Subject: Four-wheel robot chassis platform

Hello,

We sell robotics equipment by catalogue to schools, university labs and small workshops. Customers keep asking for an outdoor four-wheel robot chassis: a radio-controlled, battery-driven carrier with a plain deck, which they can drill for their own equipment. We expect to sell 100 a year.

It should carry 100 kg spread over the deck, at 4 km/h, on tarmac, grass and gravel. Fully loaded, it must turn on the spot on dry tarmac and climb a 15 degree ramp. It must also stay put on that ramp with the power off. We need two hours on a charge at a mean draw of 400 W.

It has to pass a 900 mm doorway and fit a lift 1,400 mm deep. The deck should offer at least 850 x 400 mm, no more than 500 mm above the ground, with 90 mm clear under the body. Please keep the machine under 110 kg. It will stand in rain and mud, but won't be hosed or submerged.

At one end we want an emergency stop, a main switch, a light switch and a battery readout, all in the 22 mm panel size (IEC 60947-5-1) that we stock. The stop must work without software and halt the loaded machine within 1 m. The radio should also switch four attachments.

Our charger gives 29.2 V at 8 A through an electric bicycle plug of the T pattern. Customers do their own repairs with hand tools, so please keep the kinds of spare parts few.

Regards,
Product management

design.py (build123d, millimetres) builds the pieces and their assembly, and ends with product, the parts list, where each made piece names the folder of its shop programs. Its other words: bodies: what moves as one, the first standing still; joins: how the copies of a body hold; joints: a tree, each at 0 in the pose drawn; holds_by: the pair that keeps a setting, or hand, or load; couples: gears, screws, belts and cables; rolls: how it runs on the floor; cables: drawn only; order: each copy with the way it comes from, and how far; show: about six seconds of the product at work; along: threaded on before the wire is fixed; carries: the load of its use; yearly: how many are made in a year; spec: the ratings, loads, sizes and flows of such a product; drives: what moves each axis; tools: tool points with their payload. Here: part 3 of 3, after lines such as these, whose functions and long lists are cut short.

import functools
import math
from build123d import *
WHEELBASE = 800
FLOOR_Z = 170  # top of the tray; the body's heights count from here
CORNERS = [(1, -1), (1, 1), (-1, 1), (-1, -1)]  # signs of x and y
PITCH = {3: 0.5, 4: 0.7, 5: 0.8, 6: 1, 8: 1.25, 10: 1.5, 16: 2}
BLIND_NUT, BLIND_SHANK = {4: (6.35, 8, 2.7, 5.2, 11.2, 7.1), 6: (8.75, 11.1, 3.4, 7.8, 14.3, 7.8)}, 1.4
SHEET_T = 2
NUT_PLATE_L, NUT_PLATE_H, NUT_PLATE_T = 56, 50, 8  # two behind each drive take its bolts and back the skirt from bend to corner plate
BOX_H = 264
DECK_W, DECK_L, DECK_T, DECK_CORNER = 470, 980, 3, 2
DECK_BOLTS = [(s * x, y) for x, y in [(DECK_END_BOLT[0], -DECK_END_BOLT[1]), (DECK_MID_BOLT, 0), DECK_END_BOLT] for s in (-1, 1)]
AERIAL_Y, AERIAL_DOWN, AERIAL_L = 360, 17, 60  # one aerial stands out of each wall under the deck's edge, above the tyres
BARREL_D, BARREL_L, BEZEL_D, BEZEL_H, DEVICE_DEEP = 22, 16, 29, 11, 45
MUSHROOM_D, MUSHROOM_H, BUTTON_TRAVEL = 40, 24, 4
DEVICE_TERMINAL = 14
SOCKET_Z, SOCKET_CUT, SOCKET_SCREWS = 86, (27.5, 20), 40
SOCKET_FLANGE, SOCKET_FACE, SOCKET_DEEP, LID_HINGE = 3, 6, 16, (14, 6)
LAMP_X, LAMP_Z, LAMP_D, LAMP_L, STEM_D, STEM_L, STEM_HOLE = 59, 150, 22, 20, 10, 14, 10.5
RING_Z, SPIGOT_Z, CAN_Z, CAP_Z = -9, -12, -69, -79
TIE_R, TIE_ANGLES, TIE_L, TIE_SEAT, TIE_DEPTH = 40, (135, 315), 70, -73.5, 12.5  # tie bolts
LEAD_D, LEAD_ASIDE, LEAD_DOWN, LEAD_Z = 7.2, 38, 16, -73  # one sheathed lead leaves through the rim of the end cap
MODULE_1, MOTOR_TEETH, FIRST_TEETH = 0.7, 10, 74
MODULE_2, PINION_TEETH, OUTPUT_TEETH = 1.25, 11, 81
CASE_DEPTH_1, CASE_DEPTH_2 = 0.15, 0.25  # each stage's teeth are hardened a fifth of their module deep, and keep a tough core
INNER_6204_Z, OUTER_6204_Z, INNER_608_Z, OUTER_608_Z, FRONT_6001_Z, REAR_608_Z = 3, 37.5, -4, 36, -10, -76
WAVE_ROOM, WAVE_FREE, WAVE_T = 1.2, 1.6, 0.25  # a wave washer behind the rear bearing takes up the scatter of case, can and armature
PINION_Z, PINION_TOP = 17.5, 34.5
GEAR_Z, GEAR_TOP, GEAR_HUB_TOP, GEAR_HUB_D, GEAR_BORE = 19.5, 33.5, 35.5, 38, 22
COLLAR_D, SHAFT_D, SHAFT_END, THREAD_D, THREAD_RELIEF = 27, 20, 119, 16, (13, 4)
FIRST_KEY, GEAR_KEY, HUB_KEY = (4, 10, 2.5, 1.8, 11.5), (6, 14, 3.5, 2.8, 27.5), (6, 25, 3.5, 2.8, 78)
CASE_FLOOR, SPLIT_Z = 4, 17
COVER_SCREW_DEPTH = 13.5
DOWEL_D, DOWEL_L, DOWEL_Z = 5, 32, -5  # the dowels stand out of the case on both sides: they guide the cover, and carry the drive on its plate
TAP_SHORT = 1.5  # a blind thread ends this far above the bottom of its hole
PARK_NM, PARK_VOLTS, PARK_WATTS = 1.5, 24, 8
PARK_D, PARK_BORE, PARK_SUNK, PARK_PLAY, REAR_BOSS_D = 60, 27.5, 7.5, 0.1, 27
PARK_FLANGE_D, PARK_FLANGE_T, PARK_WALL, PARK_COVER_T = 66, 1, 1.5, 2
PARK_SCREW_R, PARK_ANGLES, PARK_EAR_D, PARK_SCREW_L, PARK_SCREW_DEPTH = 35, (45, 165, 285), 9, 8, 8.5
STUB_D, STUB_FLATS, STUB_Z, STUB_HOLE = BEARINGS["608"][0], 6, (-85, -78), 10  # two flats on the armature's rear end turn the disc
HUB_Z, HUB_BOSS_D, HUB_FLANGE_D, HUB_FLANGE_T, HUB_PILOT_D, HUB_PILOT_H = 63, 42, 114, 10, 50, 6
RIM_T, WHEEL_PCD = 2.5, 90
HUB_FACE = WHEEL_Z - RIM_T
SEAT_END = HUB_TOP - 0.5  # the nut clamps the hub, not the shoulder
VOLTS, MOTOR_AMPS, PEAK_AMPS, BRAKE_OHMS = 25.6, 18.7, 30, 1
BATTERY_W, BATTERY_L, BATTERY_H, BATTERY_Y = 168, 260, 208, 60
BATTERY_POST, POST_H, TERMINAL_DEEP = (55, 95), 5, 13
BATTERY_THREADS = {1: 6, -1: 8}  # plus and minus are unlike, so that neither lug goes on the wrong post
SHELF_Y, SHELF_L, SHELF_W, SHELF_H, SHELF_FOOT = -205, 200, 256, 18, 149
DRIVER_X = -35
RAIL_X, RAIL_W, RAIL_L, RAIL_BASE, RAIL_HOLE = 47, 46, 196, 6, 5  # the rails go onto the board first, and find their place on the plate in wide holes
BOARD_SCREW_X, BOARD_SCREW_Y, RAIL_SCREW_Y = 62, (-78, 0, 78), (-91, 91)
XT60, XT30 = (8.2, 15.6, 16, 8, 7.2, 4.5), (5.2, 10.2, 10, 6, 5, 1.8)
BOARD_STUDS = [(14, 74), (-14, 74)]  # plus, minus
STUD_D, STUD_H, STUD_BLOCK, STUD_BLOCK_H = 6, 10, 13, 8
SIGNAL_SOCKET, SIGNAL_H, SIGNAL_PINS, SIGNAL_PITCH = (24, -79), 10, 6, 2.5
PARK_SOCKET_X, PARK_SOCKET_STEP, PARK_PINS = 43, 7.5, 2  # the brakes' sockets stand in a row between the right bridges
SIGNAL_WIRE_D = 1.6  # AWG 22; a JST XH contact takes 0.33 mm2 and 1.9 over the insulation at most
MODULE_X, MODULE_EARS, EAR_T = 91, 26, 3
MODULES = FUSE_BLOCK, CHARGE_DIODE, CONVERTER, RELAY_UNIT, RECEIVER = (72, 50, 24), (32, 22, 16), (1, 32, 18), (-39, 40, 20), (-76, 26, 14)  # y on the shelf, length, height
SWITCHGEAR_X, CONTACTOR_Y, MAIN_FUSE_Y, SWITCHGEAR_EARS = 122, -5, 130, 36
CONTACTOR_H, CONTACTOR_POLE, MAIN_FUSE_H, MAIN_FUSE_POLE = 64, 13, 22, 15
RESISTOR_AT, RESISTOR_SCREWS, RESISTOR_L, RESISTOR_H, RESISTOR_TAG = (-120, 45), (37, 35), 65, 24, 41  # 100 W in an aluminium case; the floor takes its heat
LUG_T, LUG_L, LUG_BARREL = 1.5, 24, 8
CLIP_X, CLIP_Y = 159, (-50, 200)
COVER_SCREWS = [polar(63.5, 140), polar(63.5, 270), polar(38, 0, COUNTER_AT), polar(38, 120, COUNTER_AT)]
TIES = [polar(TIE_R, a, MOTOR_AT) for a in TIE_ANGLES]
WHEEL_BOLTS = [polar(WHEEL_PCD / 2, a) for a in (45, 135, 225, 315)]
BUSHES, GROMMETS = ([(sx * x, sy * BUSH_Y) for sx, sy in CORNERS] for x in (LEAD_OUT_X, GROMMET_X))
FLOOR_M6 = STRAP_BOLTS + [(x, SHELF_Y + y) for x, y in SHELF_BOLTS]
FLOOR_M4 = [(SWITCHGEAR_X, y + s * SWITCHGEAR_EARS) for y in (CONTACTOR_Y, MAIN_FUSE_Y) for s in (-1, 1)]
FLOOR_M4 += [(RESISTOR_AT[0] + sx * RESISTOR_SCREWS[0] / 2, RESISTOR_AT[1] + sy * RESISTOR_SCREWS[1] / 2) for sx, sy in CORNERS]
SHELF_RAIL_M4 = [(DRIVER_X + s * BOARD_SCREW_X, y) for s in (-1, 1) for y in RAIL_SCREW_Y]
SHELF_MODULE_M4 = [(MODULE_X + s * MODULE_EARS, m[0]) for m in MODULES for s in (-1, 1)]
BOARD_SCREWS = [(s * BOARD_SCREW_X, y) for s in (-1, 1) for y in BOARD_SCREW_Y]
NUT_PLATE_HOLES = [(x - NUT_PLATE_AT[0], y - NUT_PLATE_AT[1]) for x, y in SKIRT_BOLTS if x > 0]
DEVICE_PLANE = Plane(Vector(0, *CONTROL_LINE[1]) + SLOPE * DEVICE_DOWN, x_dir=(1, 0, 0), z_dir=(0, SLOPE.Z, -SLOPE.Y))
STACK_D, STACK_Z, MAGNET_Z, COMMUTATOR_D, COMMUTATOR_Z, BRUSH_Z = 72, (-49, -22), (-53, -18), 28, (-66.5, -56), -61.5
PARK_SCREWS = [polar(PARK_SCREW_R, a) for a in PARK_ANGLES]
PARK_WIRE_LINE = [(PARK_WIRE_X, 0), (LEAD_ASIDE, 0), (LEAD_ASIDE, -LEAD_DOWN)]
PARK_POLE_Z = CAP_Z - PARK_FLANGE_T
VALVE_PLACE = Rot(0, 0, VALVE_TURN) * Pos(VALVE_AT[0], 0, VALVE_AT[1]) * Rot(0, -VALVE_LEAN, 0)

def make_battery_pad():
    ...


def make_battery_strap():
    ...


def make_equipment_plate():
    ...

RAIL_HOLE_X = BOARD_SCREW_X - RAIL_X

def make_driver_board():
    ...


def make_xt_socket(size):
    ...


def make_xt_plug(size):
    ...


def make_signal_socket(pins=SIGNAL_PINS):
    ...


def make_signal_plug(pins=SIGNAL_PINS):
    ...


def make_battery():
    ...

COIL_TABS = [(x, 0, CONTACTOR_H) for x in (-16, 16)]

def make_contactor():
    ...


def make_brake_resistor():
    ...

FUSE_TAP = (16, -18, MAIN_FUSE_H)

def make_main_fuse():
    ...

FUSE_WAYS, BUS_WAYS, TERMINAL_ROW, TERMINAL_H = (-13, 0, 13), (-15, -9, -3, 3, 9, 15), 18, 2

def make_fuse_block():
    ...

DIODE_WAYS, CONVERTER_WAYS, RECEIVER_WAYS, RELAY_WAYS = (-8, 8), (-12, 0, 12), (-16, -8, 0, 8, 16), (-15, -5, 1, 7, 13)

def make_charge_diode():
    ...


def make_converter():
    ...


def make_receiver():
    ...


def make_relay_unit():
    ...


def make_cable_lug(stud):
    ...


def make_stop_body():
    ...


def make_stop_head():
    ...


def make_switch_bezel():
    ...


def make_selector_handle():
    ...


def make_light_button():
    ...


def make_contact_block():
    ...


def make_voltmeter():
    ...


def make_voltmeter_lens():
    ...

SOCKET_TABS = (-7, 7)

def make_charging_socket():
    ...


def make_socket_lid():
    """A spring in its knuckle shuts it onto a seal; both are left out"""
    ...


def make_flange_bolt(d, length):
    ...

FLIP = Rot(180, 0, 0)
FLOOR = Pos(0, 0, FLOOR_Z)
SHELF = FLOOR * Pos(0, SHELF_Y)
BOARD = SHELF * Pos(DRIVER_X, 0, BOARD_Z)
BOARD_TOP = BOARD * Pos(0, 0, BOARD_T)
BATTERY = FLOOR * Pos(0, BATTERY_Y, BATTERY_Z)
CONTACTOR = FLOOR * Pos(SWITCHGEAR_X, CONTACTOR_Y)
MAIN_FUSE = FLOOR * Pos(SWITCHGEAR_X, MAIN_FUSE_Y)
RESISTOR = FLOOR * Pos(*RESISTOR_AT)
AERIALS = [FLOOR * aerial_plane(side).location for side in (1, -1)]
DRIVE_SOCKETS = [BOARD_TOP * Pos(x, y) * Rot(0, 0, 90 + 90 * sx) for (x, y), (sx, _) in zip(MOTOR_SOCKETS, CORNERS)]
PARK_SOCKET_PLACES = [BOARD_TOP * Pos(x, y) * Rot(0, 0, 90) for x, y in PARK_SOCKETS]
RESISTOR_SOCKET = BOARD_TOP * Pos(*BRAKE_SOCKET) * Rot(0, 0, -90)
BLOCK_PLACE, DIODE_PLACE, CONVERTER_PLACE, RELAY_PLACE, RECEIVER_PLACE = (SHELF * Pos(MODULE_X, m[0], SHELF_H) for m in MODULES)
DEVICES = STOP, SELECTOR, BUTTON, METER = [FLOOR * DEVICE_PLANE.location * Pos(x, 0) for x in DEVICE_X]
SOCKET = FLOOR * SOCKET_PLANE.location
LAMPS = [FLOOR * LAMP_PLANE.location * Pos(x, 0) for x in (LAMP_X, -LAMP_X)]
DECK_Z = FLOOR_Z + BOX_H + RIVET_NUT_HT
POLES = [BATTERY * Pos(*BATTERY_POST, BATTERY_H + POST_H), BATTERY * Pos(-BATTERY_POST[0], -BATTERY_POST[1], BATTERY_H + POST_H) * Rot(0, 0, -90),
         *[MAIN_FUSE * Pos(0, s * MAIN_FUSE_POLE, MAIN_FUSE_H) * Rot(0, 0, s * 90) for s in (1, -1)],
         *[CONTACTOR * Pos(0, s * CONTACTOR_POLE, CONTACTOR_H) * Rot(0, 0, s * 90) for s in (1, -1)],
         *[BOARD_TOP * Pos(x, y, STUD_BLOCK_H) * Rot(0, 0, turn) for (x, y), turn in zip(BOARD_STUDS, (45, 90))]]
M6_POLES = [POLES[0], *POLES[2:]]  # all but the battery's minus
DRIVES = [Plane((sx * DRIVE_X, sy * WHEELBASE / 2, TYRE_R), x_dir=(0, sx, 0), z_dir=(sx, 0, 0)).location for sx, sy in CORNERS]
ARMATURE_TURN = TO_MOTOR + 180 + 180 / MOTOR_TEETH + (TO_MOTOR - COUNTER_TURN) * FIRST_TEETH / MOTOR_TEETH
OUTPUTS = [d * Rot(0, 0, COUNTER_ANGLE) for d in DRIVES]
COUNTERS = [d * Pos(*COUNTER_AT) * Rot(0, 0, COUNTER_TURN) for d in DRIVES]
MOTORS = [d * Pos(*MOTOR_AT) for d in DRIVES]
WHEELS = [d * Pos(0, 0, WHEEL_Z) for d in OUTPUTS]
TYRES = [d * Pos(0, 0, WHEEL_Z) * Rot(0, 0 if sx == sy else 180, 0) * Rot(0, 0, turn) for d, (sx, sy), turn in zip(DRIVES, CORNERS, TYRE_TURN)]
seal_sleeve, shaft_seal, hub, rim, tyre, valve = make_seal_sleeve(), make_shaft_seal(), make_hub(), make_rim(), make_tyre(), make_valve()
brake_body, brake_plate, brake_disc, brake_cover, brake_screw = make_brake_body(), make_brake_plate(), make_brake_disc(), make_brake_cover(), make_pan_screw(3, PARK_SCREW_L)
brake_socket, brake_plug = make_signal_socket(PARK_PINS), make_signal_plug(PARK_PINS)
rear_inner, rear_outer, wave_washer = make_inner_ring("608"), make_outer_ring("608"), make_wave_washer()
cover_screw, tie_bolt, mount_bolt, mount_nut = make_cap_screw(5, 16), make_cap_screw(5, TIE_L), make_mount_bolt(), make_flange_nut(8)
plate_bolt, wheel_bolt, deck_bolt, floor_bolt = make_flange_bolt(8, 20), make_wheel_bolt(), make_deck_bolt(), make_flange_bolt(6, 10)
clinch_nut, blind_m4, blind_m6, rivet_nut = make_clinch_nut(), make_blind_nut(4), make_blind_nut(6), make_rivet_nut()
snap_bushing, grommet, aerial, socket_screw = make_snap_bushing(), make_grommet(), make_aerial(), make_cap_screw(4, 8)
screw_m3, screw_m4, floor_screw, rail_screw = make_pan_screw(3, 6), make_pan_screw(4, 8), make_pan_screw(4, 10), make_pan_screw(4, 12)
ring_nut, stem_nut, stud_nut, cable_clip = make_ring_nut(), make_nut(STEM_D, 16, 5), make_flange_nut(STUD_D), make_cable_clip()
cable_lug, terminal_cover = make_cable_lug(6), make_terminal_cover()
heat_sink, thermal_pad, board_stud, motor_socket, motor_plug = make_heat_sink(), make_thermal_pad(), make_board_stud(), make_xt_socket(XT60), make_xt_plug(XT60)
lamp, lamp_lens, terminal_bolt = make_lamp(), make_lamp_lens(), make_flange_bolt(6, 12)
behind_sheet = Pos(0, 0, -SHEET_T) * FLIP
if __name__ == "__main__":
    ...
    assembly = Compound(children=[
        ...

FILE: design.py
        *[m * Pos(0, 0, REAR_608_Z - WAVE_ROOM / 2) * wave_washer for m in MOTORS],  # Wave washer
        *[d * Pos(x, y, TIE_SEAT) * FLIP * tie_bolt for d in DRIVES for x, y in TIES],  # Tie bolt
        *[m * brake_body for m in MOTORS],  # Brake body
        *[m * brake_plate for m in MOTORS],  # Brake plate
        *[m * Rot(0, 0, ARMATURE_TURN) * brake_disc for m in MOTORS],  # Brake disc
        *[m * brake_cover for m in MOTORS],  # Brake cover
        *[m * Pos(x, y, PARK_POLE_Z - PARK_COVER_T) * FLIP * brake_screw for m in MOTORS for x, y in PARK_SCREWS],  # Brake screw
        *[w * rim for w in WHEELS],  # Rim
        *[t * tyre for t in TYRES],  # Tyre
        *[w * VALVE_PLACE * valve for w in WHEELS],  # Tyre valve
        *[w * Pos(x, y, RIM_T) * wheel_bolt for w in WHEELS for x, y in WHEEL_BOLTS],  # Wheel bolt
        STOP * make_stop_body(),  # Stop body-1
        STOP * make_stop_head(),  # Stop head-1
        STOP * make_contact_block(),  # Stop contacts-1
        SELECTOR * make_switch_bezel(),  # Main switch bezel-1
        SELECTOR * Rot(0, 0, -40) * make_selector_handle(),  # Main switch handle-1
        SELECTOR * make_contact_block(),  # Main switch contacts-1
        BUTTON * make_switch_bezel(),  # Light switch bezel-1
        BUTTON * make_light_button(),  # Light switch button-1
        BUTTON * make_contact_block(),  # Light switch contacts-1
        METER * make_voltmeter(),  # Voltmeter-1
        METER * make_voltmeter_lens(),  # Voltmeter lens-1
        *[device * behind_sheet * ring_nut for device in DEVICES],  # Ring nut
        SOCKET * make_charging_socket(),  # Charging socket-1
        SOCKET * make_socket_lid(),  # Socket lid-1
        *[SOCKET * Pos(s * SOCKET_SCREWS / 2, 0, SOCKET_FLANGE) * socket_screw for s in (-1, 1)],  # Socket screw
        *[place * lamp for place in LAMPS],  # Lamp
        *[place * lamp_lens for place in LAMPS],  # Lamp lens
        *[place * aerial for place in AERIALS],  # Aerial
        *[place * behind_sheet * stem_nut for place in LAMPS + AERIALS],  # Stem nut
        FLOOR * Pos(0, BATTERY_Y, SHEET_T) * make_battery_pad(),  # Battery pad-1
        BATTERY * make_battery(),  # Battery-1
        FLOOR * Pos(0, BATTERY_Y) * make_battery_strap(),  # Battery strap-1
        SHELF * make_equipment_plate(),  # Equipment plate-1
        *[FLOOR * Pos(x, y, SHEET_T) * floor_bolt for x, y in FLOOR_M6],  # Floor bolt
        *[SHELF * Pos(x, y, SHELF_H) * behind_sheet * clinch_nut for x, y in SHELF_RAIL_M4 + SHELF_MODULE_M4],  # Shelf nut
        *[SHELF * Pos(DRIVER_X, 0, SHELF_H) * Rot(0, 0, turn) * Pos(RAIL_X, 0) * heat_sink for turn in (180, 0)],  # Heat sink
        *[SHELF * Pos(x, y, SHELF_H + RAIL_BASE) * rail_screw for x, y in SHELF_RAIL_M4],  # Rail screw
        *[SHELF * Pos(DRIVER_X, 0, SHELF_H + RAIL_BASE) * Rot(0, 0, turn) * Pos(BOARD_SCREW_X, 0) * thermal_pad for turn in (180, 0)],  # Thermal pad
        BOARD * make_driver_board(),  # Driver board-1
        *[BOARD_TOP * Pos(x, y) * screw_m3 for x, y in BOARD_SCREWS],  # Board screw
        *[BOARD_TOP * Pos(x, y) * board_stud for x, y in BOARD_STUDS],  # Board stud
        *[place * motor_socket for place in DRIVE_SOCKETS],  # Drive socket
        *[place * Pos(0, 0, XT60[2]) * motor_plug for place in DRIVE_SOCKETS],  # Drive plug
        *[place * brake_socket for place in PARK_SOCKET_PLACES],  # Brake socket
        *[place * brake_plug for place in PARK_SOCKET_PLACES],  # Brake plug
        RESISTOR_SOCKET * make_xt_socket(XT30),  # Resistor socket-1
        RESISTOR_SOCKET * Pos(0, 0, XT30[2]) * make_xt_plug(XT30),  # Resistor plug-1
        BOARD_TOP * Pos(*SIGNAL_SOCKET) * make_signal_socket(),  # Signal socket-1
        BOARD_TOP * Pos(*SIGNAL_SOCKET) * make_signal_plug(),  # Signal plug-1
        BLOCK_PLACE * make_fuse_block(),  # Fuse block-1
        DIODE_PLACE * make_charge_diode(),  # Charge diode-1
        CONVERTER_PLACE * make_converter(),  # Converter-1
        RELAY_PLACE * make_relay_unit(),  # Relay unit-1
        RECEIVER_PLACE * make_receiver(),  # Receiver-1
        *[SHELF * Pos(x, y, SHELF_H + EAR_T) * screw_m4 for x, y in SHELF_MODULE_M4],  # Module screw
        CONTACTOR * make_contactor(),  # Contactor-1
        MAIN_FUSE * make_main_fuse(),  # Main fuse-1
        RESISTOR * make_brake_resistor(),  # Brake resistor-1
        *[FLOOR * Pos(x, y, EAR_T) * floor_screw for x, y in FLOOR_M4],  # Floor screw
        *[pole * cable_lug for pole in M6_POLES],  # Cable lug
        POLES[1] * make_cable_lug(8),  # Minus lug-1
        *[pole * Pos(0, 0, LUG_T) * terminal_bolt for pole in M6_POLES[:5]],  # Terminal bolt
        POLES[1] * Pos(0, 0, LUG_T) * make_flange_bolt(8, 12),  # Minus bolt-1
        *[pole * Pos(0, 0, LUG_T) * stud_nut for pole in M6_POLES[5:]],  # Stud nut
        *[pole * terminal_cover for pole in M6_POLES[:4]],  # Terminal cover
        *[FLOOR * Pos(s * CLIP_X, y) * cable_clip for s in (-1, 1) for y in CLIP_Y],  # Cable clip
    ])


# ---------------------------------------------------------------- Wiring
def point(place, x=0, y=0, z=0):
    return (place * Pos(x, y, z)).position


def listed(v):
    return [round(c, 3) for c in Vector(v)]


def cable(d, colour, *corners):
    """A cable along straight runs, bent at each corner with a radius of more than three diameters."""
    corners = [Vector(c) for c in corners]
    ways = [(b - a).normalized() for a, b in zip(corners, corners[1:])]
    through = [(corners[0], ways[0])]
    for corner, a, b in zip(corners[1:], ways, ways[1:]):
        reach = 3.25 * d * math.tan(math.radians(a.get_angle(b)) / 2)
        through += [(corner - a * reach, a), (corner + b * reach, b)]
    through.append((corners[-1], ways[-1]))
    return {"d": d, "finish": f"{colour} plastic", "through": [["frame", listed(p), listed(way)] for p, way in through]}


def rising(place, x, y, z, level):
    """A terminal that looks up, and the corner above it."""
    start = point(place, x, y, z)
    return [start, Vector(start.X, start.Y, FLOOR_Z + level)]


def behind(device, y, out=14, x=0):
    return [point(device, x, y, -DEVICE_DEEP), point(device, x, y, -DEVICE_DEEP - out)]


def from_lug(k, out):
    return [point(POLES[k], LUG_L + along, 0, LUG_BARREL / 2 + 0.3) for along in (0, out)]


def from_pole(k, height, level):
    return rising(POLES[k], 0, 0, height, level)


def fuse_way(k, level):
    return rising(BLOCK_PLACE, FUSE_WAYS[k], TERMINAL_ROW, FUSE_BLOCK[2] + TERMINAL_H, level)


def bus_way(k, level):
    return rising(BLOCK_PLACE, BUS_WAYS[k], -TERMINAL_ROW, FUSE_BLOCK[2] + TERMINAL_H, level)


def module_way(place, size, x, level):
    return rising(place, x, 0, size[2] + TERMINAL_H, level)


def link(d, colour, start, end, *between):
    return cable(d, colour, *start, *between, *end[::-1])


def motor_lead(k):
    """In one piece from the brushes: down through the ledge, across the corner box, up into the body and on to the plug."""
    sx, sy = CORNERS[k]
    x, y = GROMMETS[k]
    under, lane, low = FLOOR_Z - 42, sx * (CLIP_X + 7), FLOOR_Z + 5.5
    cap = point(MOTORS[k], LEAD_ASIDE, -LEAD_DOWN, LEAD_Z)
    drop, curl = sy * (WHEELBASE / 2 - LEAD_ASIDE), FLOOR_Z + 7.5
    under_motor = [(cap.X, cap.Y, curl), (cap.X, drop, curl)] if sx == sy else []
    start = [cap, *under_motor, (cap.X, drop, under), (x, y, under)]
    plug = rising(DRIVE_SOCKETS[k], 0, 0, XT60[2] + XT60[3], 80)
    high, across_y = plug[1].Z, SHELF_Y + 17
    if sy < 0:
        return link(LEAD_D, "black", start, plug, (x, y, high))
    last = [(50, across_y, high)] if sx > 0 else []
    return link(LEAD_D, "black", start, plug, (x, y, FLOOR_Z + 30), (sx * 90, 300, FLOOR_Z + 30), (lane, 240, low), (lane, across_y, low), (lane, across_y, high), *last)


def brake_wire(k, side, colour):
    """A thin core of the motor's lead: from the coil's tag into the sheath, and out of it before its last bend, to the brake's plug."""
    apart = side * SIGNAL_PITCH / 2
    sheath = motor_lead(k)["through"][:-2]
    mouth, way = (Vector(v) for v in sheath[-1][1:])
    head = cable(SIGNAL_WIRE_D, colour, *[point(MOTORS[k], x, y + apart, LEAD_Z) for x, y in PARK_WIRE_LINE])
    tail = link(SIGNAL_WIRE_D, colour, [mouth, mouth + way * 10], rising(PARK_SOCKET_PLACES[k], apart, 0, SIGNAL_H, mouth.Z - FLOOR_Z + apart))
    return {**head, "through": head["through"][:-1] + sheath + tail["through"][1:]}


def lamp_lead(k, side, end):
    """From a lamp's stem along the floor to the panel end."""
    sx = (-1, 1)[k]
    x, y, z = point(LAMPS[k], 0, 0, -STEM_L)
    apart, low = 1.4 * side, FLOOR_Z + 3
    x, lane = x + sx * apart, sx * (CLIP_X - 3 + apart)
    run = [(x, y, z), (x, y - 40, z), (sx * (100 + apart), y - 60, low), (sx * (100 + apart), 280, low), (lane, 225 + apart, low), (lane, -75, low), (lane, -100, FLOOR_Z + 145 + 3 * side)]
    return link(2, "red" if side > 0 else "black", run, end)


def aerial_lead(k, *between):
    start = [point(AERIALS[k], 0, 0, -STEM_L - out) for out in (0, 25)]
    return link(2, "black", start, module_way(RECEIVER_PLACE, RECEIVER, RECEIVER_WAYS[3 - k], 66), *between)


def resistor_lead(side, colour):
    level = 92 + 4 * side
    plug = rising(RESISTOR_SOCKET, 0, side * XT30[4] / 2, XT30[2] + XT30[3], level)
    return link(3.6, colour, plug, rising(RESISTOR, 0, side * RESISTOR_TAG, RESISTOR_H / 2, level), (RESISTOR_AT[0], -80, FLOOR_Z + level))


def signal_way(x, level):
    return rising(BOARD_TOP, SIGNAL_SOCKET[0] + x, SIGNAL_SOCKET[1], SIGNAL_H, level)


def socket_tab(k):
    return [point(SOCKET, SOCKET_TABS[k], 0, -SOCKET_DEEP - out) for out in (8, 60)]


# Rails, all from the 25.6 V 40 Ah battery with its own 150 A protection board:
#   drive, 25.6 V, 75 A rated and 120 A for seconds, 16 mm2: battery plus - 100 A main fuse - 150 A contactor - driver (160 A studs) - battery minus.
#       Each motor (18.7 A, held to 30 A) hangs on its own full bridge, changeover relay and 30 A fuse by a 2 x 2.5 mm2 lead with an XT60 plug.
#       A shunt lies in each motor's lead, so the driver limits the current when it brakes too. It ramps down at 0.25 g when the sticks are let go or the radio is lost.
#   control, 25.6 V, 5 A fuse, 0.75 mm2: the main fuse's 15 A tap - fuse block - main switch - stop button (NC) - contactor coil - driver - battery minus.
#       The stop button also feeds the driver's RUN input. From there a 22 ohm PTC charges the driver's capacitors, and only then does the driver let the coil pull in.
#       The two wires in the driver's signal plug, RUN (1.3 A for a moment) and the coil's return (0.2 A), are 0.33 mm2.
#       The main switch also feeds voltmeter, light switch with both lamps, and converter.
#   stopping: stop button or main switch break the coil without software. The driver lives on the motors' current and brakes them into the 1 ohm resistor
#       (29 A at most, 2.5 mm2 on a 20 A fuse): loaded, from 4 km/h in 0.3 m. Within a second the four relays drop, also without software and also if the contactor has welded.
#       They part the motors from the bridges and short them, and the resistor carries nothing more. The motors have no encoder.
#   parking brakes, 25.6 V, 1.4 A, from the drive rail behind the contactor: the driver's 3 A fuse - four coils side by side - two transistors in series - battery minus.
#       Each coil hangs on two 0.33 mm2 cores inside its motor's lead, with a two-pin JST XH plug. Without current the springs hold the armatures.
#       The controller switches one transistor: it lifts the brakes to drive, and sets them at every standstill. RUN alone holds the other,
#       so stop button and main switch set them without software, as the relays drop.
#   radio, 5 V, 3 A: converter - receiver - relay unit. The receiver sends left and right to the driver, and listens on both aerials.
#   charge, 29.2 V, 8 A on a 10 A fuse, 1.5 mm2: socket - diode - fuse block - tap - main fuse - battery. The diode keeps the socket's pins dead.
# The grey cables have two or three cores. The thin wires end in crimped rings and blades, and are tied into a loom; they are drawn singly
CABLES = [
    link(8, "red", from_lug(0, SWITCHGEAR_X - BATTERY_POST[0] - LUG_L), from_lug(2, 40), (SWITCHGEAR_X, 202, FLOOR_Z + 130)),
    link(8, "red", from_lug(3, 18), from_lug(4, 18)),
    link(8, "red", from_lug(5, 52), from_lug(6, 28)),
    link(8, "black", from_lug(7, 29), from_lug(1, 35)),
    *[motor_lead(k) for k in range(4)],
    *[brake_wire(k, side, colour) for k in range(4) for side, colour in ((1, "red"), (-1, "black"))],
    resistor_lead(1, "red"), resistor_lead(-1, "black"),
    link(3, "red", rising(MAIN_FUSE, *FUSE_TAP, 105), fuse_way(0, 105), (150, -60, FLOOR_Z + 105)),
    link(3, "black", from_pole(7, STUD_H, 68), bus_way(0, 68)),
    link(2.4, "red", fuse_way(1, 120), behind(SELECTOR, DEVICE_TERMINAL, 30)),
    link(2.4, "red", behind(SELECTOR, -DEVICE_TERMINAL, x=-1.3), behind(STOP, -DEVICE_TERMINAL)),
    link(2.4, "blue", behind(STOP, DEVICE_TERMINAL, 30, x=-1.3), rising(CONTACTOR, *COIL_TABS[0], 115), (50, -105, FLOOR_Z + 115), (106, -75, FLOOR_Z + 115)),
    link(SIGNAL_WIRE_D, "blue", behind(STOP, DEVICE_TERMINAL, 22, x=1.3), signal_way(1.5 * SIGNAL_PITCH, 110)),
    link(SIGNAL_WIRE_D, "black", rising(CONTACTOR, *COIL_TABS[1], 128), signal_way(2.5 * SIGNAL_PITCH, 128)),
    link(2.4, "red", behind(SELECTOR, -DEVICE_TERMINAL, x=1.3), behind(BUTTON, -DEVICE_TERMINAL, x=-1.3)),
    link(2.4, "red", behind(BUTTON, -DEVICE_TERMINAL, x=1.3), behind(METER, -6, x=-1.3)),
    link(2.4, "red", behind(METER, -6, 30, x=1.3), module_way(CONVERTER_PLACE, CONVERTER, CONVERTER_WAYS[0], 100)),
    link(2.4, "black", behind(METER, 6, 30), bus_way(1, 112)),
    link(2.4, "black", module_way(CONVERTER_PLACE, CONVERTER, CONVERTER_WAYS[1], 62), bus_way(3, 62)),
    *[lamp_lead(k, 1, behind(BUTTON, DEVICE_TERMINAL, 30, x=2.4 * k - 1.2)) for k in range(2)],
    *[lamp_lead(k, -1, bus_way(2 + 3 * k, 140)) for k in range(2)],
    link(3, "red", socket_tab(1), module_way(DIODE_PLACE, CHARGE_DIODE, DIODE_WAYS[0], 90)),
    link(3, "red", module_way(DIODE_PLACE, CHARGE_DIODE, DIODE_WAYS[1], 70), fuse_way(2, 70), (120, -155, FLOOR_Z + 70)),
    link(3, "black", socket_tab(0), bus_way(4, 96)),
    link(3, "grey", module_way(CONVERTER_PLACE, CONVERTER, CONVERTER_WAYS[2], 60), module_way(RECEIVER_PLACE, RECEIVER, RECEIVER_WAYS[4], 60)),
    link(3, "grey", module_way(RECEIVER_PLACE, RECEIVER, RECEIVER_WAYS[1], 56), module_way(RELAY_PLACE, RELAY_UNIT, RELAY_WAYS[0], 56)),
    link(3, "grey", module_way(RECEIVER_PLACE, RECEIVER, RECEIVER_WAYS[0], 56), signal_way(-SIGNAL_PITCH, 56), (10, -305, FLOOR_Z + 56)),
    aerial_lead(0, (70, 280, FLOOR_Z + 8), (CLIP_X - 9, 222, FLOOR_Z + 3), (CLIP_X - 9, -75, FLOOR_Z + 3), (CLIP_X - 9, -100, FLOOR_Z + 66), (CLIP_X - 9, -260, FLOOR_Z + 66)),
    aerial_lead(1, (-76, -AERIAL_Y, FLOOR_Z + 100), (60, -300, FLOOR_Z + 100)),
]


# ---------------------------------------------------------------- Product
def copies(name, count, first=1):
    return [f"{name}-{first + k}" for k in range(count)]


def at_corner(k, name, each=1):
    return copies(name, each, k * each + 1)


def made(name, material, finish, **more):
    return {name: {"folder": name.lower().replace(" ", "_"), "material": material, "finish": finish, **more}}


def bought(name, unit, material, finish, grams, **more):
    return {name: {"bought": unit, "material": material, "finish": finish, "grams": grams, **more}}


def thread(male, d, start, end, at=(0, 0), pitch=None):
    return {"male": male, "d": d, "pitch": pitch or PITCH[d], "from": [*at, start], "to": [*at, end]}


def flange_bolt(name, d, length, grams, head=""):
    return bought(name, f"hex flange bolt M{d} x {length}{head}, class 8.8, zinc plated, DIN 6921", "steel, class 8.8", "zinc steel", grams, threads=[thread(True, d, -1, -length)])


def flange_nut(name, d, grams):
    return bought(name, f"serrated flange nut M{d}, class 8, zinc plated, DIN 6923", "steel, class 8", "zinc steel", grams, threads=[thread(False, d, 0, d)])


def blind_nut(d, grams):
    return bought(f"Floor nut M{d}", f"blind self-clinching nut M{d} with a closed end, zinc plated steel", "steel", "zinc steel", grams,
                  threads=[thread(False, d, -BLIND_SHANK, BLIND_NUT[d][5] - BLIND_SHANK)])


def parallel_key(name, key, grams):
    return bought(name, f"parallel key DIN6885 A {key[0]} x {key[0]} x {key[1]}, steel C45", "steel C45", "bright steel", grams)


def put(what, way, travel):
    return {"put": what if isinstance(what, list) else [what], "from": listed(way), "travel": travel}


def lowered(what, *last):
    """Down through the open top, then along these moves."""
    return {"put": what, "path": [*map(listed, last), [0, 0, BOX_H + 20]]}


def gearmotor_steps(k):
    """Builds one gearmotor on the bench. The bearings go onto the shafts by their inner rings, and the shafts into the cold case, one after the other.
    The countershaft's outer bearing overlaps the output gear; it is pressed on last, while a pin through the case's floor backs the shaft.
    The motor comes as armature and stator. The armature takes its front bearing bare, with its shaft's rear end on the anvil, and then goes into the stator.
    Last, the lead's thin cores are soldered to the brake's tags, and the brake goes on with flange sealant; the output shaft is turned until the flats enter its disc."""
    n, out = k + 1, Vector(CORNERS[k][0], 0, 0)
    inboard, outboard = ([f"Output bearing {ring}-{2 * k + side}" for ring in ("outer", "inner")] for side in (1, 2))
    counter_in, counter_out = ([f"Counter bearing {ring}-{2 * k + side}" for ring in ("outer", "inner")] for side in (1, 2))
    key_way = lambda place: point(place, 1) - point(place)
    rotor = [f"{name}-{n}" for name in ("Armature", "Rear bearing outer", "Rear bearing inner")] + at_corner(k, "Motor winding", 2)
    stator = [f"{name}-{n}" for name in ("Motor can", "Motor end cap", "Motor brush plate", "Wave washer")] + at_corner(k, "Motor magnet", 4) + at_corner(k, "Motor brush", 4)
    brake = [f"Brake {name}-{n}" for name in ("body", "plate", "disc", "cover")]
    return [
        {"group": f"countershaft {n}", "steps": [
            {"put": [f"Countershaft-{n}"]}, put(f"First key-{n}", key_way(COUNTERS[k]), 10), put(f"First wheel-{n}", -out, 30), put(counter_in, -out, 15)]},
        {"group": f"output shaft {n}", "steps": [
            {"put": [f"Output shaft-{n}"]}, put(f"Gear key-{n}", key_way(OUTPUTS[k]), 12), put(f"Output gear-{n}", out, 110), put(f"Shim ring-{n}", out, 95),
            put(outboard, out, 95), put(inboard, -out, 20)]},
        {"group": f"rotor {n}", "steps": [{"put": rotor}, put([f"Front bearing outer-{n}", f"Front bearing inner-{n}"], out, 30)]},
        {"group": f"motor {n}", "steps": [{"put": stator}, put(f"@rotor {n}", out, 75)]},
        {"group": f"gearmotor {n}", "steps": [
            {"put": [f"Gear case-{n}"]}, put(at_corner(k, "Dowel", 2), out, 30), put(f"@countershaft {n}", out, 30), put(f"@output shaft {n}", out, 50), put(counter_out, out, 15),
            put(f"Gear cover-{n}", out, 110), put(at_corner(k, "Cover screw", 4), out, 25), put(f"Seal sleeve-{n}", out, 75), put(f"Shaft seal-{n}", out, 75),
            put(f"@motor {n}", -out, 35), put(at_corner(k, "Tie bolt", 2), -out, 85), put(brake, -out, 20), put(at_corner(k, "Brake screw", len(PARK_SCREWS)), -out, 20)]},
    ]


def drive_steps(k):
    """Puts one drive on the body."""
    n, out = k + 1, Vector(CORNERS[k][0], 0, 0)
    return [put(f"Motor plate-{n}", out, 20), put(at_corner(k, "Plate bolt", 2), out, 25), put(f"@gearmotor {n}", out, 100),
            put(at_corner(k, "Mount bolt", 4), out, 50), put(at_corner(k, "Mount nut", 2), -out, 15),
            put(f"Hub key-{n}", point(OUTPUTS[k], 1) - point(OUTPUTS[k]), 12), put(f"Hub-{n}", out, 65), put(f"Hub washer-{n}", out, 30), put(f"Hub nut-{n}", out, 30)]


def wheel_steps(k):
    out = (CORNERS[k][0], 0, 0)
    return [put([f"{name}-{k + 1}" for name in ("Rim", "Tyre", "Tyre valve")], out, 110), put(at_corner(k, "Wheel bolt", 4), out, 80)]


STEEL, YELLOW, BLACK = "mild steel S235", "#f7b515 paint", "#151515 paint"
GEAR_STEEL = "case-hardening steel 16MnCr5"
MOTOR = (f"brushed permanent-magnet DC motor 101 mm, 24 V 350 W 3000 rpm, with 10-tooth pinion shaft (teeth case-hardened to 60 HRC, {CASE_DEPTH_1} deep), "
         "flatted rear shaft end, recessed end cap and preloaded bearings, for gearbox mounting")

BRAKE_UNIT = f"slim enclosed spring-applied brake {PARK_NM} N m, {PARK_VOLTS} V {PARK_WATTS} W, bore {STUB_D} with two flats, {PARK_D} x 15.5"
WHEEL = "wheel with tubeless lug tyre 15 x 5.00-7 on a pressed steel rim, 4 holes on 90 mm, 130 kg"
STOP_UNIT = "emergency stop button 22 mm, 40 mm low head, twist release, 1 NC, 10 A"
SELECTOR_UNIT = "panel selector switch 22 mm with metal bezel, 2 positions, maintained, 1 NO, 10 A"
BUTTON_UNIT = "push button switch 22 mm with metal bezel, latching, flush, 1 NO, 10 A"
METER_UNIT = "digital panel voltmeter 22 mm, 6 to 100 V DC, 0.5 W"
SOCKET_UNIT = "electric bicycle charging socket, T pattern, with a spring-shut sealing lid, 60 V DC 10 A"
LAMP_UNIT = "head lamp 22 mm on an M10 stem, LED, 24 V 3 W"
BARREL = [thread(True, BARREL_D, -1, 4 - BARREL_L, pitch=1.5)]
STEM = [thread(True, STEM_D, -1, -STEM_L, pitch=1)]
WHEEL_JOINTS = ["panel right wheel", "nose right wheel", "nose left wheel", "panel left wheel"]
ABOVE, BELOW, ACROSS = (0, 0, 1), (0, 0, -1), [1, 0, 0]
OUT_OF_PANEL = DEVICE_PLANE.z_dir
RATIO = FIRST_TEETH / MOTOR_TEETH * OUTPUT_TEETH / PINION_TEETH
MOTOR_NM, MOTOR_RPM, GEAR_EFFICIENCY = 1.11, 3000, 0.9
# Turning on the spot with the payload on asks 74 N m a wheel times the ground's friction: 52 at 0.7, 73 at 0.98
RATED_NM, PEAK_NM = (round(MOTOR_NM * amps / MOTOR_AMPS * RATIO * GEAR_EFFICIENCY) for amps in (MOTOR_AMPS, PEAK_AMPS))
PAYLOAD_KG = 100
ON_BOARD = [*copies("Board stud", 2), *copies("Drive socket", 4), *copies("Brake socket", 4), "Resistor socket-1", "Signal socket-1"]

product = {
    "name": "Four-wheel skid-steer robot chassis",
    "yearly": 100,
    "pieces": {
        **made("Tray", STEEL, YELLOW), **made("Corner plate", STEEL, YELLOW), **made("Stiffener", STEEL, YELLOW),
        **made("Nut plate", STEEL, YELLOW, threads=[thread(False, 8, NUT_PLATE_T / 2, -NUT_PLATE_T / 2, p) for p in NUT_PLATE_HOLES]),
        **made("Right wall", STEEL, YELLOW), **made("Left wall", STEEL, YELLOW), **made("Rim plate", STEEL, YELLOW), **made("Control panel", STEEL, YELLOW), **made("Nose", STEEL, YELLOW),
        **made("Battery cradle", STEEL, YELLOW), **made("Deck", STEEL, "#1b1c19 paint"), **made("Deck gasket", "foam", "black foam"),
        **made("Motor plate", STEEL, BLACK),
        **made("Gear case", "aluminium A356", "aluminium", threads=[*[thread(False, 5, SPLIT_Z, SPLIT_Z - COVER_SCREW_DEPTH + TAP_SHORT, p) for p in COVER_SCREWS],
                                                                    *[thread(False, 5, SPIGOT_Z, SPIGOT_Z + TIE_DEPTH - TAP_SHORT, p) for p in TIES]]),
        **made("Gear cover", "aluminium A356", "aluminium"),
        **made("Countershaft", GEAR_STEEL, "bright steel"), **made("First wheel", GEAR_STEEL, "bright steel"), **made("Output gear", GEAR_STEEL, "bright steel"),
        **made("Output shaft", "alloy steel 42CrMo4", "bright steel", threads=[thread(True, THREAD_D, SEAT_END + THREAD_RELIEF[1], SHAFT_END)]),
        **made("Seal sleeve", GEAR_STEEL, "bright steel"),
        **made("Hub", "steel C45", "zinc steel", threads=[thread(False, 10, HUB_FACE, HUB_FACE - HUB_FLANGE_T, p) for p in WHEEL_BOLTS]),
        **made("Battery pad", "foam", "black foam"), **made("Battery strap", STEEL, BLACK), **made("Equipment plate", "aluminium 5052-H32", "aluminium"),
        **made("Heat sink", "aluminium 6063-T6", "aluminium", threads=[thread(False, 3, RAIL_BASE, 0, (RAIL_HOLE_X, y)) for y in BOARD_SCREW_Y]),
        **made("Thermal pad", "silicone", "grey silicone"), **made("Driver board", "FR4", "green plastic"),
        **bought("Motor can", MOTOR, "steel", "#0c0c0e paint", 505), **bought("Motor magnet", MOTOR, "ferrite", "dark grey plastic", 87),
        **bought("Armature", MOTOR, "steel", "bright steel", 870), **bought("Motor winding", MOTOR, "copper", "copper", 120),
        **bought("Motor end cap", MOTOR, "aluminium", "aluminium", 145, threads=[thread(False, 3, CAP_Z, CAP_Z + PARK_SCREW_DEPTH - TAP_SHORT, p) for p in PARK_SCREWS]),
        **bought("Motor brush plate", MOTOR, "bakelite", "brown plastic", 20),
        **bought("Motor brush", MOTOR, "carbon", "black plastic", 2), **bought("Wave washer", MOTOR, "spring steel", "blackened steel", 0.2, flexible=True),
        **bought("Rear bearing outer", MOTOR, "steel", "bright steel", 8), **bought("Rear bearing inner", MOTOR, "steel", "bright steel", 4),
        **bought("Brake body", BRAKE_UNIT, "steel", "zinc steel", 145), **bought("Brake plate", BRAKE_UNIT, "steel", "blackened steel", 36),
        **bought("Brake disc", BRAKE_UNIT, "steel with friction linings", "blackened steel", 20), **bought("Brake cover", BRAKE_UNIT, "steel", "zinc steel", 60),
        "Brake screw": {"bought": f"ISO7045 M3x{PARK_SCREW_L}"},
        **bought("Rim", WHEEL, "steel", "#08080a paint", 1500), **bought("Tyre", WHEEL, "rubber NR", "black rubber", 2700), **bought("Tyre valve", WHEEL, "rubber", "black rubber", 8),
        **{f"{place} bearing {ring}": {"bought": f"BEARING {name}"} for place, name in (("Output", "6204"), ("Counter", "608"), ("Front", "6001")) for ring in ("outer", "inner")},
        **bought("Shaft seal", "rotary shaft seal 28 x 40 x 7, type A, nbr", "rubber", "black rubber", 10),
        **bought("Shim ring", "shim ring 20 x 28 x 2, steel, DIN 988", "steel", "bright steel", 4.7),
        **parallel_key("First key", FIRST_KEY, 1.1), **parallel_key("Gear key", GEAR_KEY, 3.6), **parallel_key("Hub key", HUB_KEY, 6.7),
        "Dowel": {"bought": f"ISO2338 {DOWEL_D}x{DOWEL_L}"}, "Cover screw": {"bought": "ISO4762 M5x16"}, "Tie bolt": {"bought": f"ISO4762 M5x{TIE_L}"},
        **bought("Mount bolt", "socket head cap screw M8 x 40 with a captive washer, class 8.8, zinc plated, ISO 4762 with ISO 10644", "steel, class 8.8", "zinc steel", 23, threads=[thread(True, 8, -12, -40)]),
        "Hub washer": {"bought": "ISO7089 M16"}, "Hub nut": {"bought": "ISO7040 M16"},
        "Stem nut": {"bought": "ISO4035 M10x1"}, "Wheel bolt": {"bought": "ISO4017 M10x16"}, "Board screw": {"bought": "ISO7045 M3x6"}, "Rail screw": {"bought": "ISO7045 M4x12"},
        **{name: {"bought": "CLINCH M4"} for name in ("Socket nut", "Shelf nut")}, **blind_nut(4, 1.6), **blind_nut(6, 3.7),
        "Socket screw": {"bought": "ISO4762 M4x8"}, "Module screw": {"bought": "ISO7045 M4x8"}, "Floor screw": {"bought": "ISO7045 M4x10"},
        **flange_bolt("Deck bolt", 6, 20, 8.6, " with cross recess"), **flange_bolt("Floor bolt", 6, 10, 6.9), **flange_bolt("Plate bolt", 8, 20, 18),
        **flange_bolt("Terminal bolt", 6, 12, 7.3), **flange_bolt("Minus bolt", 8, 12, 15), **flange_nut("Mount nut", 8, 7.9), **flange_nut("Stud nut", STUD_D, 3.6),
        **bought("Rivet nut", "blind rivet nut M6 with a 3 mm spacer head, sheet 0.5-3, steel", "zinc steel", "zinc steel", 5.3, threads=[thread(False, 6, -7.5, -14)]),
        **bought("Snap bushing", "nylon snap bushing for a 22.2 mm hole, 19 mm bore, panel to 3.2 mm", "pa6", "black plastic", 1.3),
        **bought("Grommet", "split cable grommet for a 20 mm hole and a 7 mm lead, panel 3 mm", "rubber EPDM", "black rubber", 3),
        **bought("Stop body", STOP_UNIT, "pa6", "black plastic", 14, threads=BARREL), **bought("Stop head", STOP_UNIT, "pa6", "#e0243c plastic", 12),
        **bought("Stop contacts", STOP_UNIT, "pa6", "grey plastic", 17),
        **bought("Main switch bezel", SELECTOR_UNIT, "zinc", "chrome", 28, threads=BARREL), **bought("Main switch handle", SELECTOR_UNIT, "pa6", "black plastic", 7),
        **bought("Main switch contacts", SELECTOR_UNIT, "pa6", "grey plastic", 17),
        **bought("Light switch bezel", BUTTON_UNIT, "zinc", "chrome", 28, threads=BARREL), **bought("Light switch button", BUTTON_UNIT, "pc", "#10c8a0 plastic", 4),
        **bought("Light switch contacts", BUTTON_UNIT, "pa6", "grey plastic", 17),
        **bought("Voltmeter", METER_UNIT, "pa6", "black plastic", 14, threads=BARREL), **bought("Voltmeter lens", METER_UNIT, "pc", "#0a8a48 plastic", 4),
        **bought("Ring nut", "ring nut M22 x 1.5 for panel devices", "pa6", "grey plastic", 2, threads=[thread(False, BARREL_D, 0, 5, pitch=1.5)]),
        **bought("Charging socket", SOCKET_UNIT, "pa6", "black plastic", 13), **bought("Socket lid", SOCKET_UNIT, "pa6", "black plastic", 2),
        **bought("Lamp", LAMP_UNIT, "aluminium", "chrome", 18, threads=STEM), **bought("Lamp lens", LAMP_UNIT, "pc", "clear", 1),
        **bought("Aerial", "2.4 GHz stub antenna 60 mm on a sealed M10 stem", "pa6", "black plastic", 12, threads=STEM),
        **bought("Battery", "LiFePO4 battery pack 25.6 V 40 Ah with 150 A BMS protection and thermistor, screw terminals M6 plus and M8 minus", "ABS", "#23364f plastic", 10000,
                 threads=[thread(False, d, BATTERY_H + POST_H, BATTERY_H + POST_H - TERMINAL_DEEP, (s * BATTERY_POST[0], s * BATTERY_POST[1])) for s, d in BATTERY_THREADS.items()]),
        **bought("Contactor", "DC contactor 150 A, 1 NO, 24 V 4 W coil with suppressor, M6 screw terminals", "pa6", "black plastic", 330,
                 threads=[thread(False, 6, CONTACTOR_H, CONTACTOR_H - TERMINAL_DEEP, (0, s * CONTACTOR_POLE)) for s in (1, -1)]),
        **bought("Main fuse", "MIDI fuse 100 A 58 V in a holder with a 15 A blade-fused tap, M6 screw terminals", "pa6", "black plastic", 85,
                 threads=[thread(False, 6, MAIN_FUSE_H, MAIN_FUSE_H - TERMINAL_DEEP, (0, s * MAIN_FUSE_POLE)) for s in (1, -1)]),
        **bought("Brake resistor", f"wirewound power resistor {BRAKE_OHMS} ohm 100 W, 1000 W for a second, in an aluminium case", "aluminium", "aluminium", 115),
        **bought("Fuse block", "blade fuse block 32 V with minus bus, fuses 5 A and 10 A", "pa6", "black plastic", 60),
        **bought("Charge diode", "blocking diode module 20 A 1000 V on an insulated metal base", "pa6", "black plastic", 30),
        **bought("Converter", "DC-DC converter 24 V to 5 V 15 W with input fuse", "aluminium", "aluminium", 45),
        **bought("Relay unit", "four-channel radio relay module 5 V 1.5 W", "ABS", "blue plastic", 50),
        **bought("Receiver", "2.4 GHz radio receiver module 5 V 0.3 W with failsafe and two aerial inputs", "ABS", "dark grey plastic", 15),
        **bought("Board stud", "solder-in power terminal with M6 stud, 13 x 13 mm, 16 pins, 160 A", "brass", "tin", 14, threads=[thread(True, STUD_D, STUD_BLOCK_H, STUD_BLOCK_H + STUD_H)]),
        **bought("Drive socket", "XT60 board connector socket, 30 A, 60 A peak", "pa6", "yellow plastic", 4),
        **bought("Drive plug", "XT60 cable connector plug, 30 A, 60 A peak", "pa6", "yellow plastic", 3.5),
        **bought("Resistor socket", "XT30 board connector socket, 15 A, 30 A peak", "pa6", "yellow plastic", 1),
        **bought("Resistor plug", "XT30 cable connector plug, 15 A, 30 A peak", "pa6", "yellow plastic", 1),
        **bought("Signal socket", "JST XH board connector socket, 6 pins", "pa6", "white plastic", 0.5),
        **bought("Signal plug", "JST XH cable connector plug, 6 pins", "pa6", "white plastic", 0.5),
        **bought("Brake socket", f"JST XH board connector socket, {PARK_PINS} pins", "pa6", "white plastic", 0.2),
        **bought("Brake plug", f"JST XH cable connector plug, {PARK_PINS} pins", "pa6", "white plastic", 0.2),
        **bought("Cable lug", "copper cable lug terminal 16 mm2 for an M6 stud", "copper", "tin", 7), **bought("Minus lug", "copper cable lug terminal 16 mm2 for an M8 stud", "copper", "tin", 8),
        **bought("Terminal cover", "clip-on insulating cover for a 16 mm2 lug", "rubber EPDM", "red rubber", 2),
        **bought("Cable clip", "self-adhesive cable clip 25 x 9", "pa6", "black plastic", 1.5),
    },
    "bodies": {
        "frame": ["Tray-1"],
        **{WHEEL_JOINTS[k]: [f"{name}-{k + 1}" for name in ("Output shaft", "Output gear", "Gear key", "Shim ring", "Seal sleeve", "Hub key", "Hub", "Hub washer", "Hub nut", "Rim", "Tyre", "Tyre valve")]
           + at_corner(k, "Output bearing inner", 2) + at_corner(k, "Wheel bolt", 4) for k in range(4)},
        **{f"countershaft {k + 1}": [f"{name}-{k + 1}" for name in ("Countershaft", "First key", "First wheel")] + at_corner(k, "Counter bearing inner", 2) for k in range(4)},
        **{f"armature {k + 1}": [f"{name}-{k + 1}" for name in ("Armature", "Front bearing inner", "Rear bearing inner", "Brake disc")] + at_corner(k, "Motor winding", 2) for k in range(4)},
        "stop head": ["Stop head-1"], "main switch handle": ["Main switch handle-1"], "light button": ["Light switch button-1"], "socket lid": ["Socket lid-1"],
    },
    "joins": [
        # MIG welds: continuous round the corner boxes and at the end panels; the walls are stitched to the floor and sealed with seam sealer.
        *[[c, "Tray-1", "weld"] for c in [*copies("Corner plate", 4), *copies("Stiffener", 2), *copies("Nut plate", 8), "Right wall-1", "Left wall-1", "Battery cradle-1"]],
        *[[end, other, "weld"] for end in ("Control panel-1", "Nose-1") for other in ("Right wall-1", "Left wall-1", "Tray-1")],
        *[[c, "Right wall-1" if sx > 0 else "Left wall-1", "weld"] for c, (sx, _) in zip(copies("Rim plate", 4), CORNERS)],
        # The clinch nuts are pressed until the sheet flows into their undercuts
        *[[c, "Tray-1", "press"] for c in copies("Floor nut M6", len(FLOOR_M6)) + copies("Floor nut M4", len(FLOOR_M4))],
        *[[c, "Control panel-1", "press"] for c in copies("Socket nut", 2)],
        *[[c, "Equipment plate-1", "press"] for c in copies("Shelf nut", len(SHELF_RAIL_M4 + SHELF_MODULE_M4))],
        *[[c, "Right wall-1" if x > 0 else "Left wall-1", "crimp"] for c, (x, _) in zip(copies("Rivet nut", 6), DECK_BOLTS)],
        *[[c, "Tray-1", "snap"] for c in copies("Snap bushing", 4) + copies("Grommet", 4)],
        # Clips, deck gasket and battery pad are self-adhesive
        *[[c, "Tray-1", "glue"] for c in copies("Cable clip", 4)],
        *[["Deck gasket-1", wall, "glue"] for wall in ("Right wall-1", "Left wall-1")], ["Battery pad-1", "Battery cradle-1", "glue"],
        *[[c, f"{shaft}-{k + 1}", "press"] for k in range(4) for bearing, shaft in (("Output", "Output shaft"), ("Counter", "Countershaft")) for c in at_corner(k, f"{bearing} bearing inner", 2)],
        *[[f"{a}-{k + 1}", f"{b}-{k + 1}", "press"] for k in range(4) for a, b in (
            ("Front bearing inner", "Armature"), ("First wheel", "Countershaft"), ("Output gear", "Output shaft"), ("Shaft seal", "Gear cover"))],
        *[[c, f"Gear case-{k + 1}", "press"] for k in range(4) for c in at_corner(k, "Dowel", 2)],
        *[[c, "Driver board-1", "solder"] for c in ON_BOARD],
        *[[cover, lug, "snap"] for cover, lug in zip(copies("Terminal cover", 4), copies("Cable lug", 4))],
        # The plugs are held by their sprung contacts and pull off by hand; the voltmeter comes with its lens on
        *[[f"{use} plug-{k + 1}", f"{use} socket-{k + 1}", "press"] for use in ("Drive", "Brake") for k in range(4)],
        ["Resistor plug-1", "Resistor socket-1", "press"], ["Signal plug-1", "Signal socket-1", "press"],
        ["Voltmeter lens-1", "Voltmeter-1", "press"],
    ],
    "joints": [
        *[{"name": name, "type": "hinge", "on": "frame", "moves": name, "at": listed(point(place, z=z)), "axis": ACROSS} for k in range(4)
          for name, place, z in ((WHEEL_JOINTS[k], OUTPUTS[k], GEAR_TOP), (f"countershaft {k + 1}", COUNTERS[k], PINION_Z), (f"armature {k + 1}", MOTORS[k], STACK_Z[1]))],
        # The stop button latches at the end of its stroke and is freed by a twist, which is left out
        {"name": "stop", "type": "slide", "on": "frame", "moves": "stop head", "at": listed(point(STOP)), "axis": listed(-OUT_OF_PANEL), "range": [0, BUTTON_TRAVEL], "holds_by": ["Stop head-1", "Stop body-1"]},
        {"name": "main switch", "type": "hinge", "on": "frame", "moves": "main switch handle", "at": listed(point(SELECTOR)), "axis": listed(OUT_OF_PANEL), "range": [0, 90], "holds_by": ["Main switch handle-1", "Main switch bezel-1"]},
        {"name": "light switch", "type": "slide", "on": "frame", "moves": "light button", "at": listed(point(BUTTON)), "axis": listed(-OUT_OF_PANEL), "range": [0, BUTTON_TRAVEL], "holds_by": ["Light switch button-1", "Light switch bezel-1"]},
        {"name": "lid", "type": "hinge", "on": "frame", "moves": "socket lid", "at": listed(point(SOCKET, 0, *LID_HINGE)), "axis": [-1, 0, 0], "range": [0, 100], "holds_by": ["Socket lid-1", "Charging socket-1"]},
    ],
    # The armature drives and the wheel follows; the couples are counted back from the wheel
    "couples": [couple for k in range(4) for couple in (
        {"follows": f"countershaft {k + 1}", "drive": WHEEL_JOINTS[k], "ratio": -OUTPUT_TEETH / PINION_TEETH, "between": [f"Countershaft-{k + 1}", f"Output gear-{k + 1}"]},
        {"follows": f"armature {k + 1}", "drive": f"countershaft {k + 1}", "ratio": -FIRST_TEETH / MOTOR_TEETH, "between": [f"Armature-{k + 1}", f"First wheel-{k + 1}"]})],
    "drives": [{"joint": WHEEL_JOINTS[k], "by": [f"Motor can-{k + 1}", f"Armature-{k + 1}"], "rated": RATED_NM, "peak": PEAK_NM, "speed": round(MOTOR_RPM * 6 / RATIO), "brake": True} for k in range(4)],
    "rolls": {"along": [0, 1, 0], "wheels": [[WHEEL_JOINTS[k], f"Tyre-{k + 1}"] for k in range(4)]},
    "tools": [{"on": "Deck-1", "at": [0, 0, DECK_Z + DECK_T], "payload_kg": PAYLOAD_KG}],
    "carries": [{"on": ["Deck-1"], "newtons": round(9.81 * PAYLOAD_KG)}],
    "cables": CABLES,
    # The body is coated once the nose is on. Bolts and screws without a lock nut go in with medium threadlocker, which also seals them; terminals stay dry.
    "order": [
        {"group": "panel", "steps": [{"put": ["Control panel-1"]}, put(copies("Socket nut", 2), (0, 1, 0), 110)]},
        {"put": ["Tray-1"]}, put(copies("Floor nut M6", len(FLOOR_M6)) + copies("Floor nut M4", len(FLOOR_M4)), BELOW, 70),
        *[put(at_corner(k, "Nut plate", 2), (-CORNERS[k][0], 0, 0), 10) for k in range(4)],
        put(copies("Stiffener", 2), BELOW, 60), put(copies("Corner plate", 4), BELOW, 65), put("Battery cradle-1", ABOVE, 30),
        put(["Right wall-1", "Left wall-1"], ABOVE, 30), put(copies("Rim plate", 4), ABOVE, 10), put("@panel", (0, -1, 0), 110), put("Nose-1", (0, 1, 0), 110),
        put(copies("Rivet nut", 6), ABOVE, 20), put(copies("Snap bushing", 4), ABOVE, 15),
        *[lowered(copies("Cable clip", 2, first), (x, 0, 20)) for first, x in ((1, 40), (3, -40))],
        *[step for k in range(4) for step in gearmotor_steps(k) + drive_steps(k)],
        # Each motor's two plugs go down through its bushing, one after the other, out of the corner box's mouth and up through the floor; then the grommet goes round the lead
        put(copies("Grommet", 4), ABOVE, BOX_H + 20),
        put(["Stop body-1", "Stop head-1"], OUT_OF_PANEL, 25), put(["Main switch bezel-1", "Main switch handle-1"], OUT_OF_PANEL, 25),
        put(["Light switch bezel-1", "Light switch button-1"], OUT_OF_PANEL, 25), put(["Voltmeter-1", "Voltmeter lens-1"], OUT_OF_PANEL, 55),
        lowered(copies("Ring nut", 4), -OUT_OF_PANEL * 50, (0, 250, 0)), lowered(["Stop contacts-1", "Main switch contacts-1", "Light switch contacts-1"], -OUT_OF_PANEL * 15, (0, 280, 0)),
        put(["Charging socket-1", "Socket lid-1"], (0, -1, 0), 35), put(copies("Socket screw", 2), (0, -1, 0), 20),
        *[put([f"Lamp-{n}", f"Lamp lens-{n}"], (0, 1, 0), 25) for n in (1, 2)], lowered(copies("Stem nut", 2), (0, -120, 0)),
        *[step for n, side in ((1, 1), (2, -1)) for step in (put(f"Aerial-{n}", (side, 0, 0), 25), {"put": [f"Stem nut-{n + 2}"], "path": [[-side * 50, 0, 0], [0, 0, 40]]})],
        {"group": "board", "steps": [{"put": ["Driver board-1"]}, put(ON_BOARD, ABOVE, 20)]},
        {"group": "driver", "steps": [{"put": copies("Heat sink", 2)}, put(copies("Thermal pad", 2), ABOVE, 30), put("@board", ABOVE, 35), put(copies("Board screw", 6), ABOVE, 30)]},
        {"group": "equipment", "steps": [
            {"put": ["Equipment plate-1"]}, put(copies("Shelf nut", len(SHELF_RAIL_M4 + SHELF_MODULE_M4)), BELOW, 20), put("@driver", ABOVE, 20), put(copies("Rail screw", 4), ABOVE, 35),
            put(["Fuse block-1", "Charge diode-1", "Converter-1", "Relay unit-1", "Receiver-1"], ABOVE, 30), put(copies("Module screw", len(SHELF_MODULE_M4)), ABOVE, 35)]},
        lowered(["@equipment"], (0, 0, 5), (0, 30, 0)), put(copies("Floor bolt", 4, 3), ABOVE, 30),
        put(["Contactor-1", "Main fuse-1", "Brake resistor-1"], ABOVE, 280), put(copies("Floor screw", len(FLOOR_M4)), ABOVE, 80),
        put(copies("Drive plug", 4) + copies("Brake plug", 4) + ["Resistor plug-1", "Signal plug-1"], ABOVE, 20), put(copies("Cable lug", 6, 2), ABOVE, 20), put(copies("Terminal bolt", 4, 2) + copies("Stud nut", 2), ABOVE, 280),
        put("Battery pad-1", ABOVE, 280), put("Battery-1", ABOVE, 280), put("Battery strap-1", ABOVE, 280), put(copies("Floor bolt", 2), ABOVE, 30),
        put(["Cable lug-1", "Minus lug-1"], ABOVE, 70), put(["Terminal bolt-1", "Minus bolt-1"], ABOVE, 70), put(copies("Terminal cover", 4), ABOVE, 280),
        *[step for k in range(4) for step in wheel_steps(k)],
        put("Deck gasket-1", ABOVE, 20), put("Deck-1", ABOVE, 20), put(copies("Deck bolt", 6), ABOVE, 25),
    ],
    "show": [
        {"move": {"light switch": BUTTON_TRAVEL}, "light": True, "seconds": 0.5},
        {"move": {"roll": -1200}, "seconds": 2.5},
        {"move": {"roll": 0}, "seconds": 2.5},
        {"move": {"stop": BUTTON_TRAVEL}, "seconds": 0.4},
        {"move": {"main switch": 90}, "light": False, "seconds": 0.4},
    ],
    "spec": {"grams": 95000, "size": [784, 1186, 446], "volts": VOLTS, "watts": 400, "run_hours": 2},
}
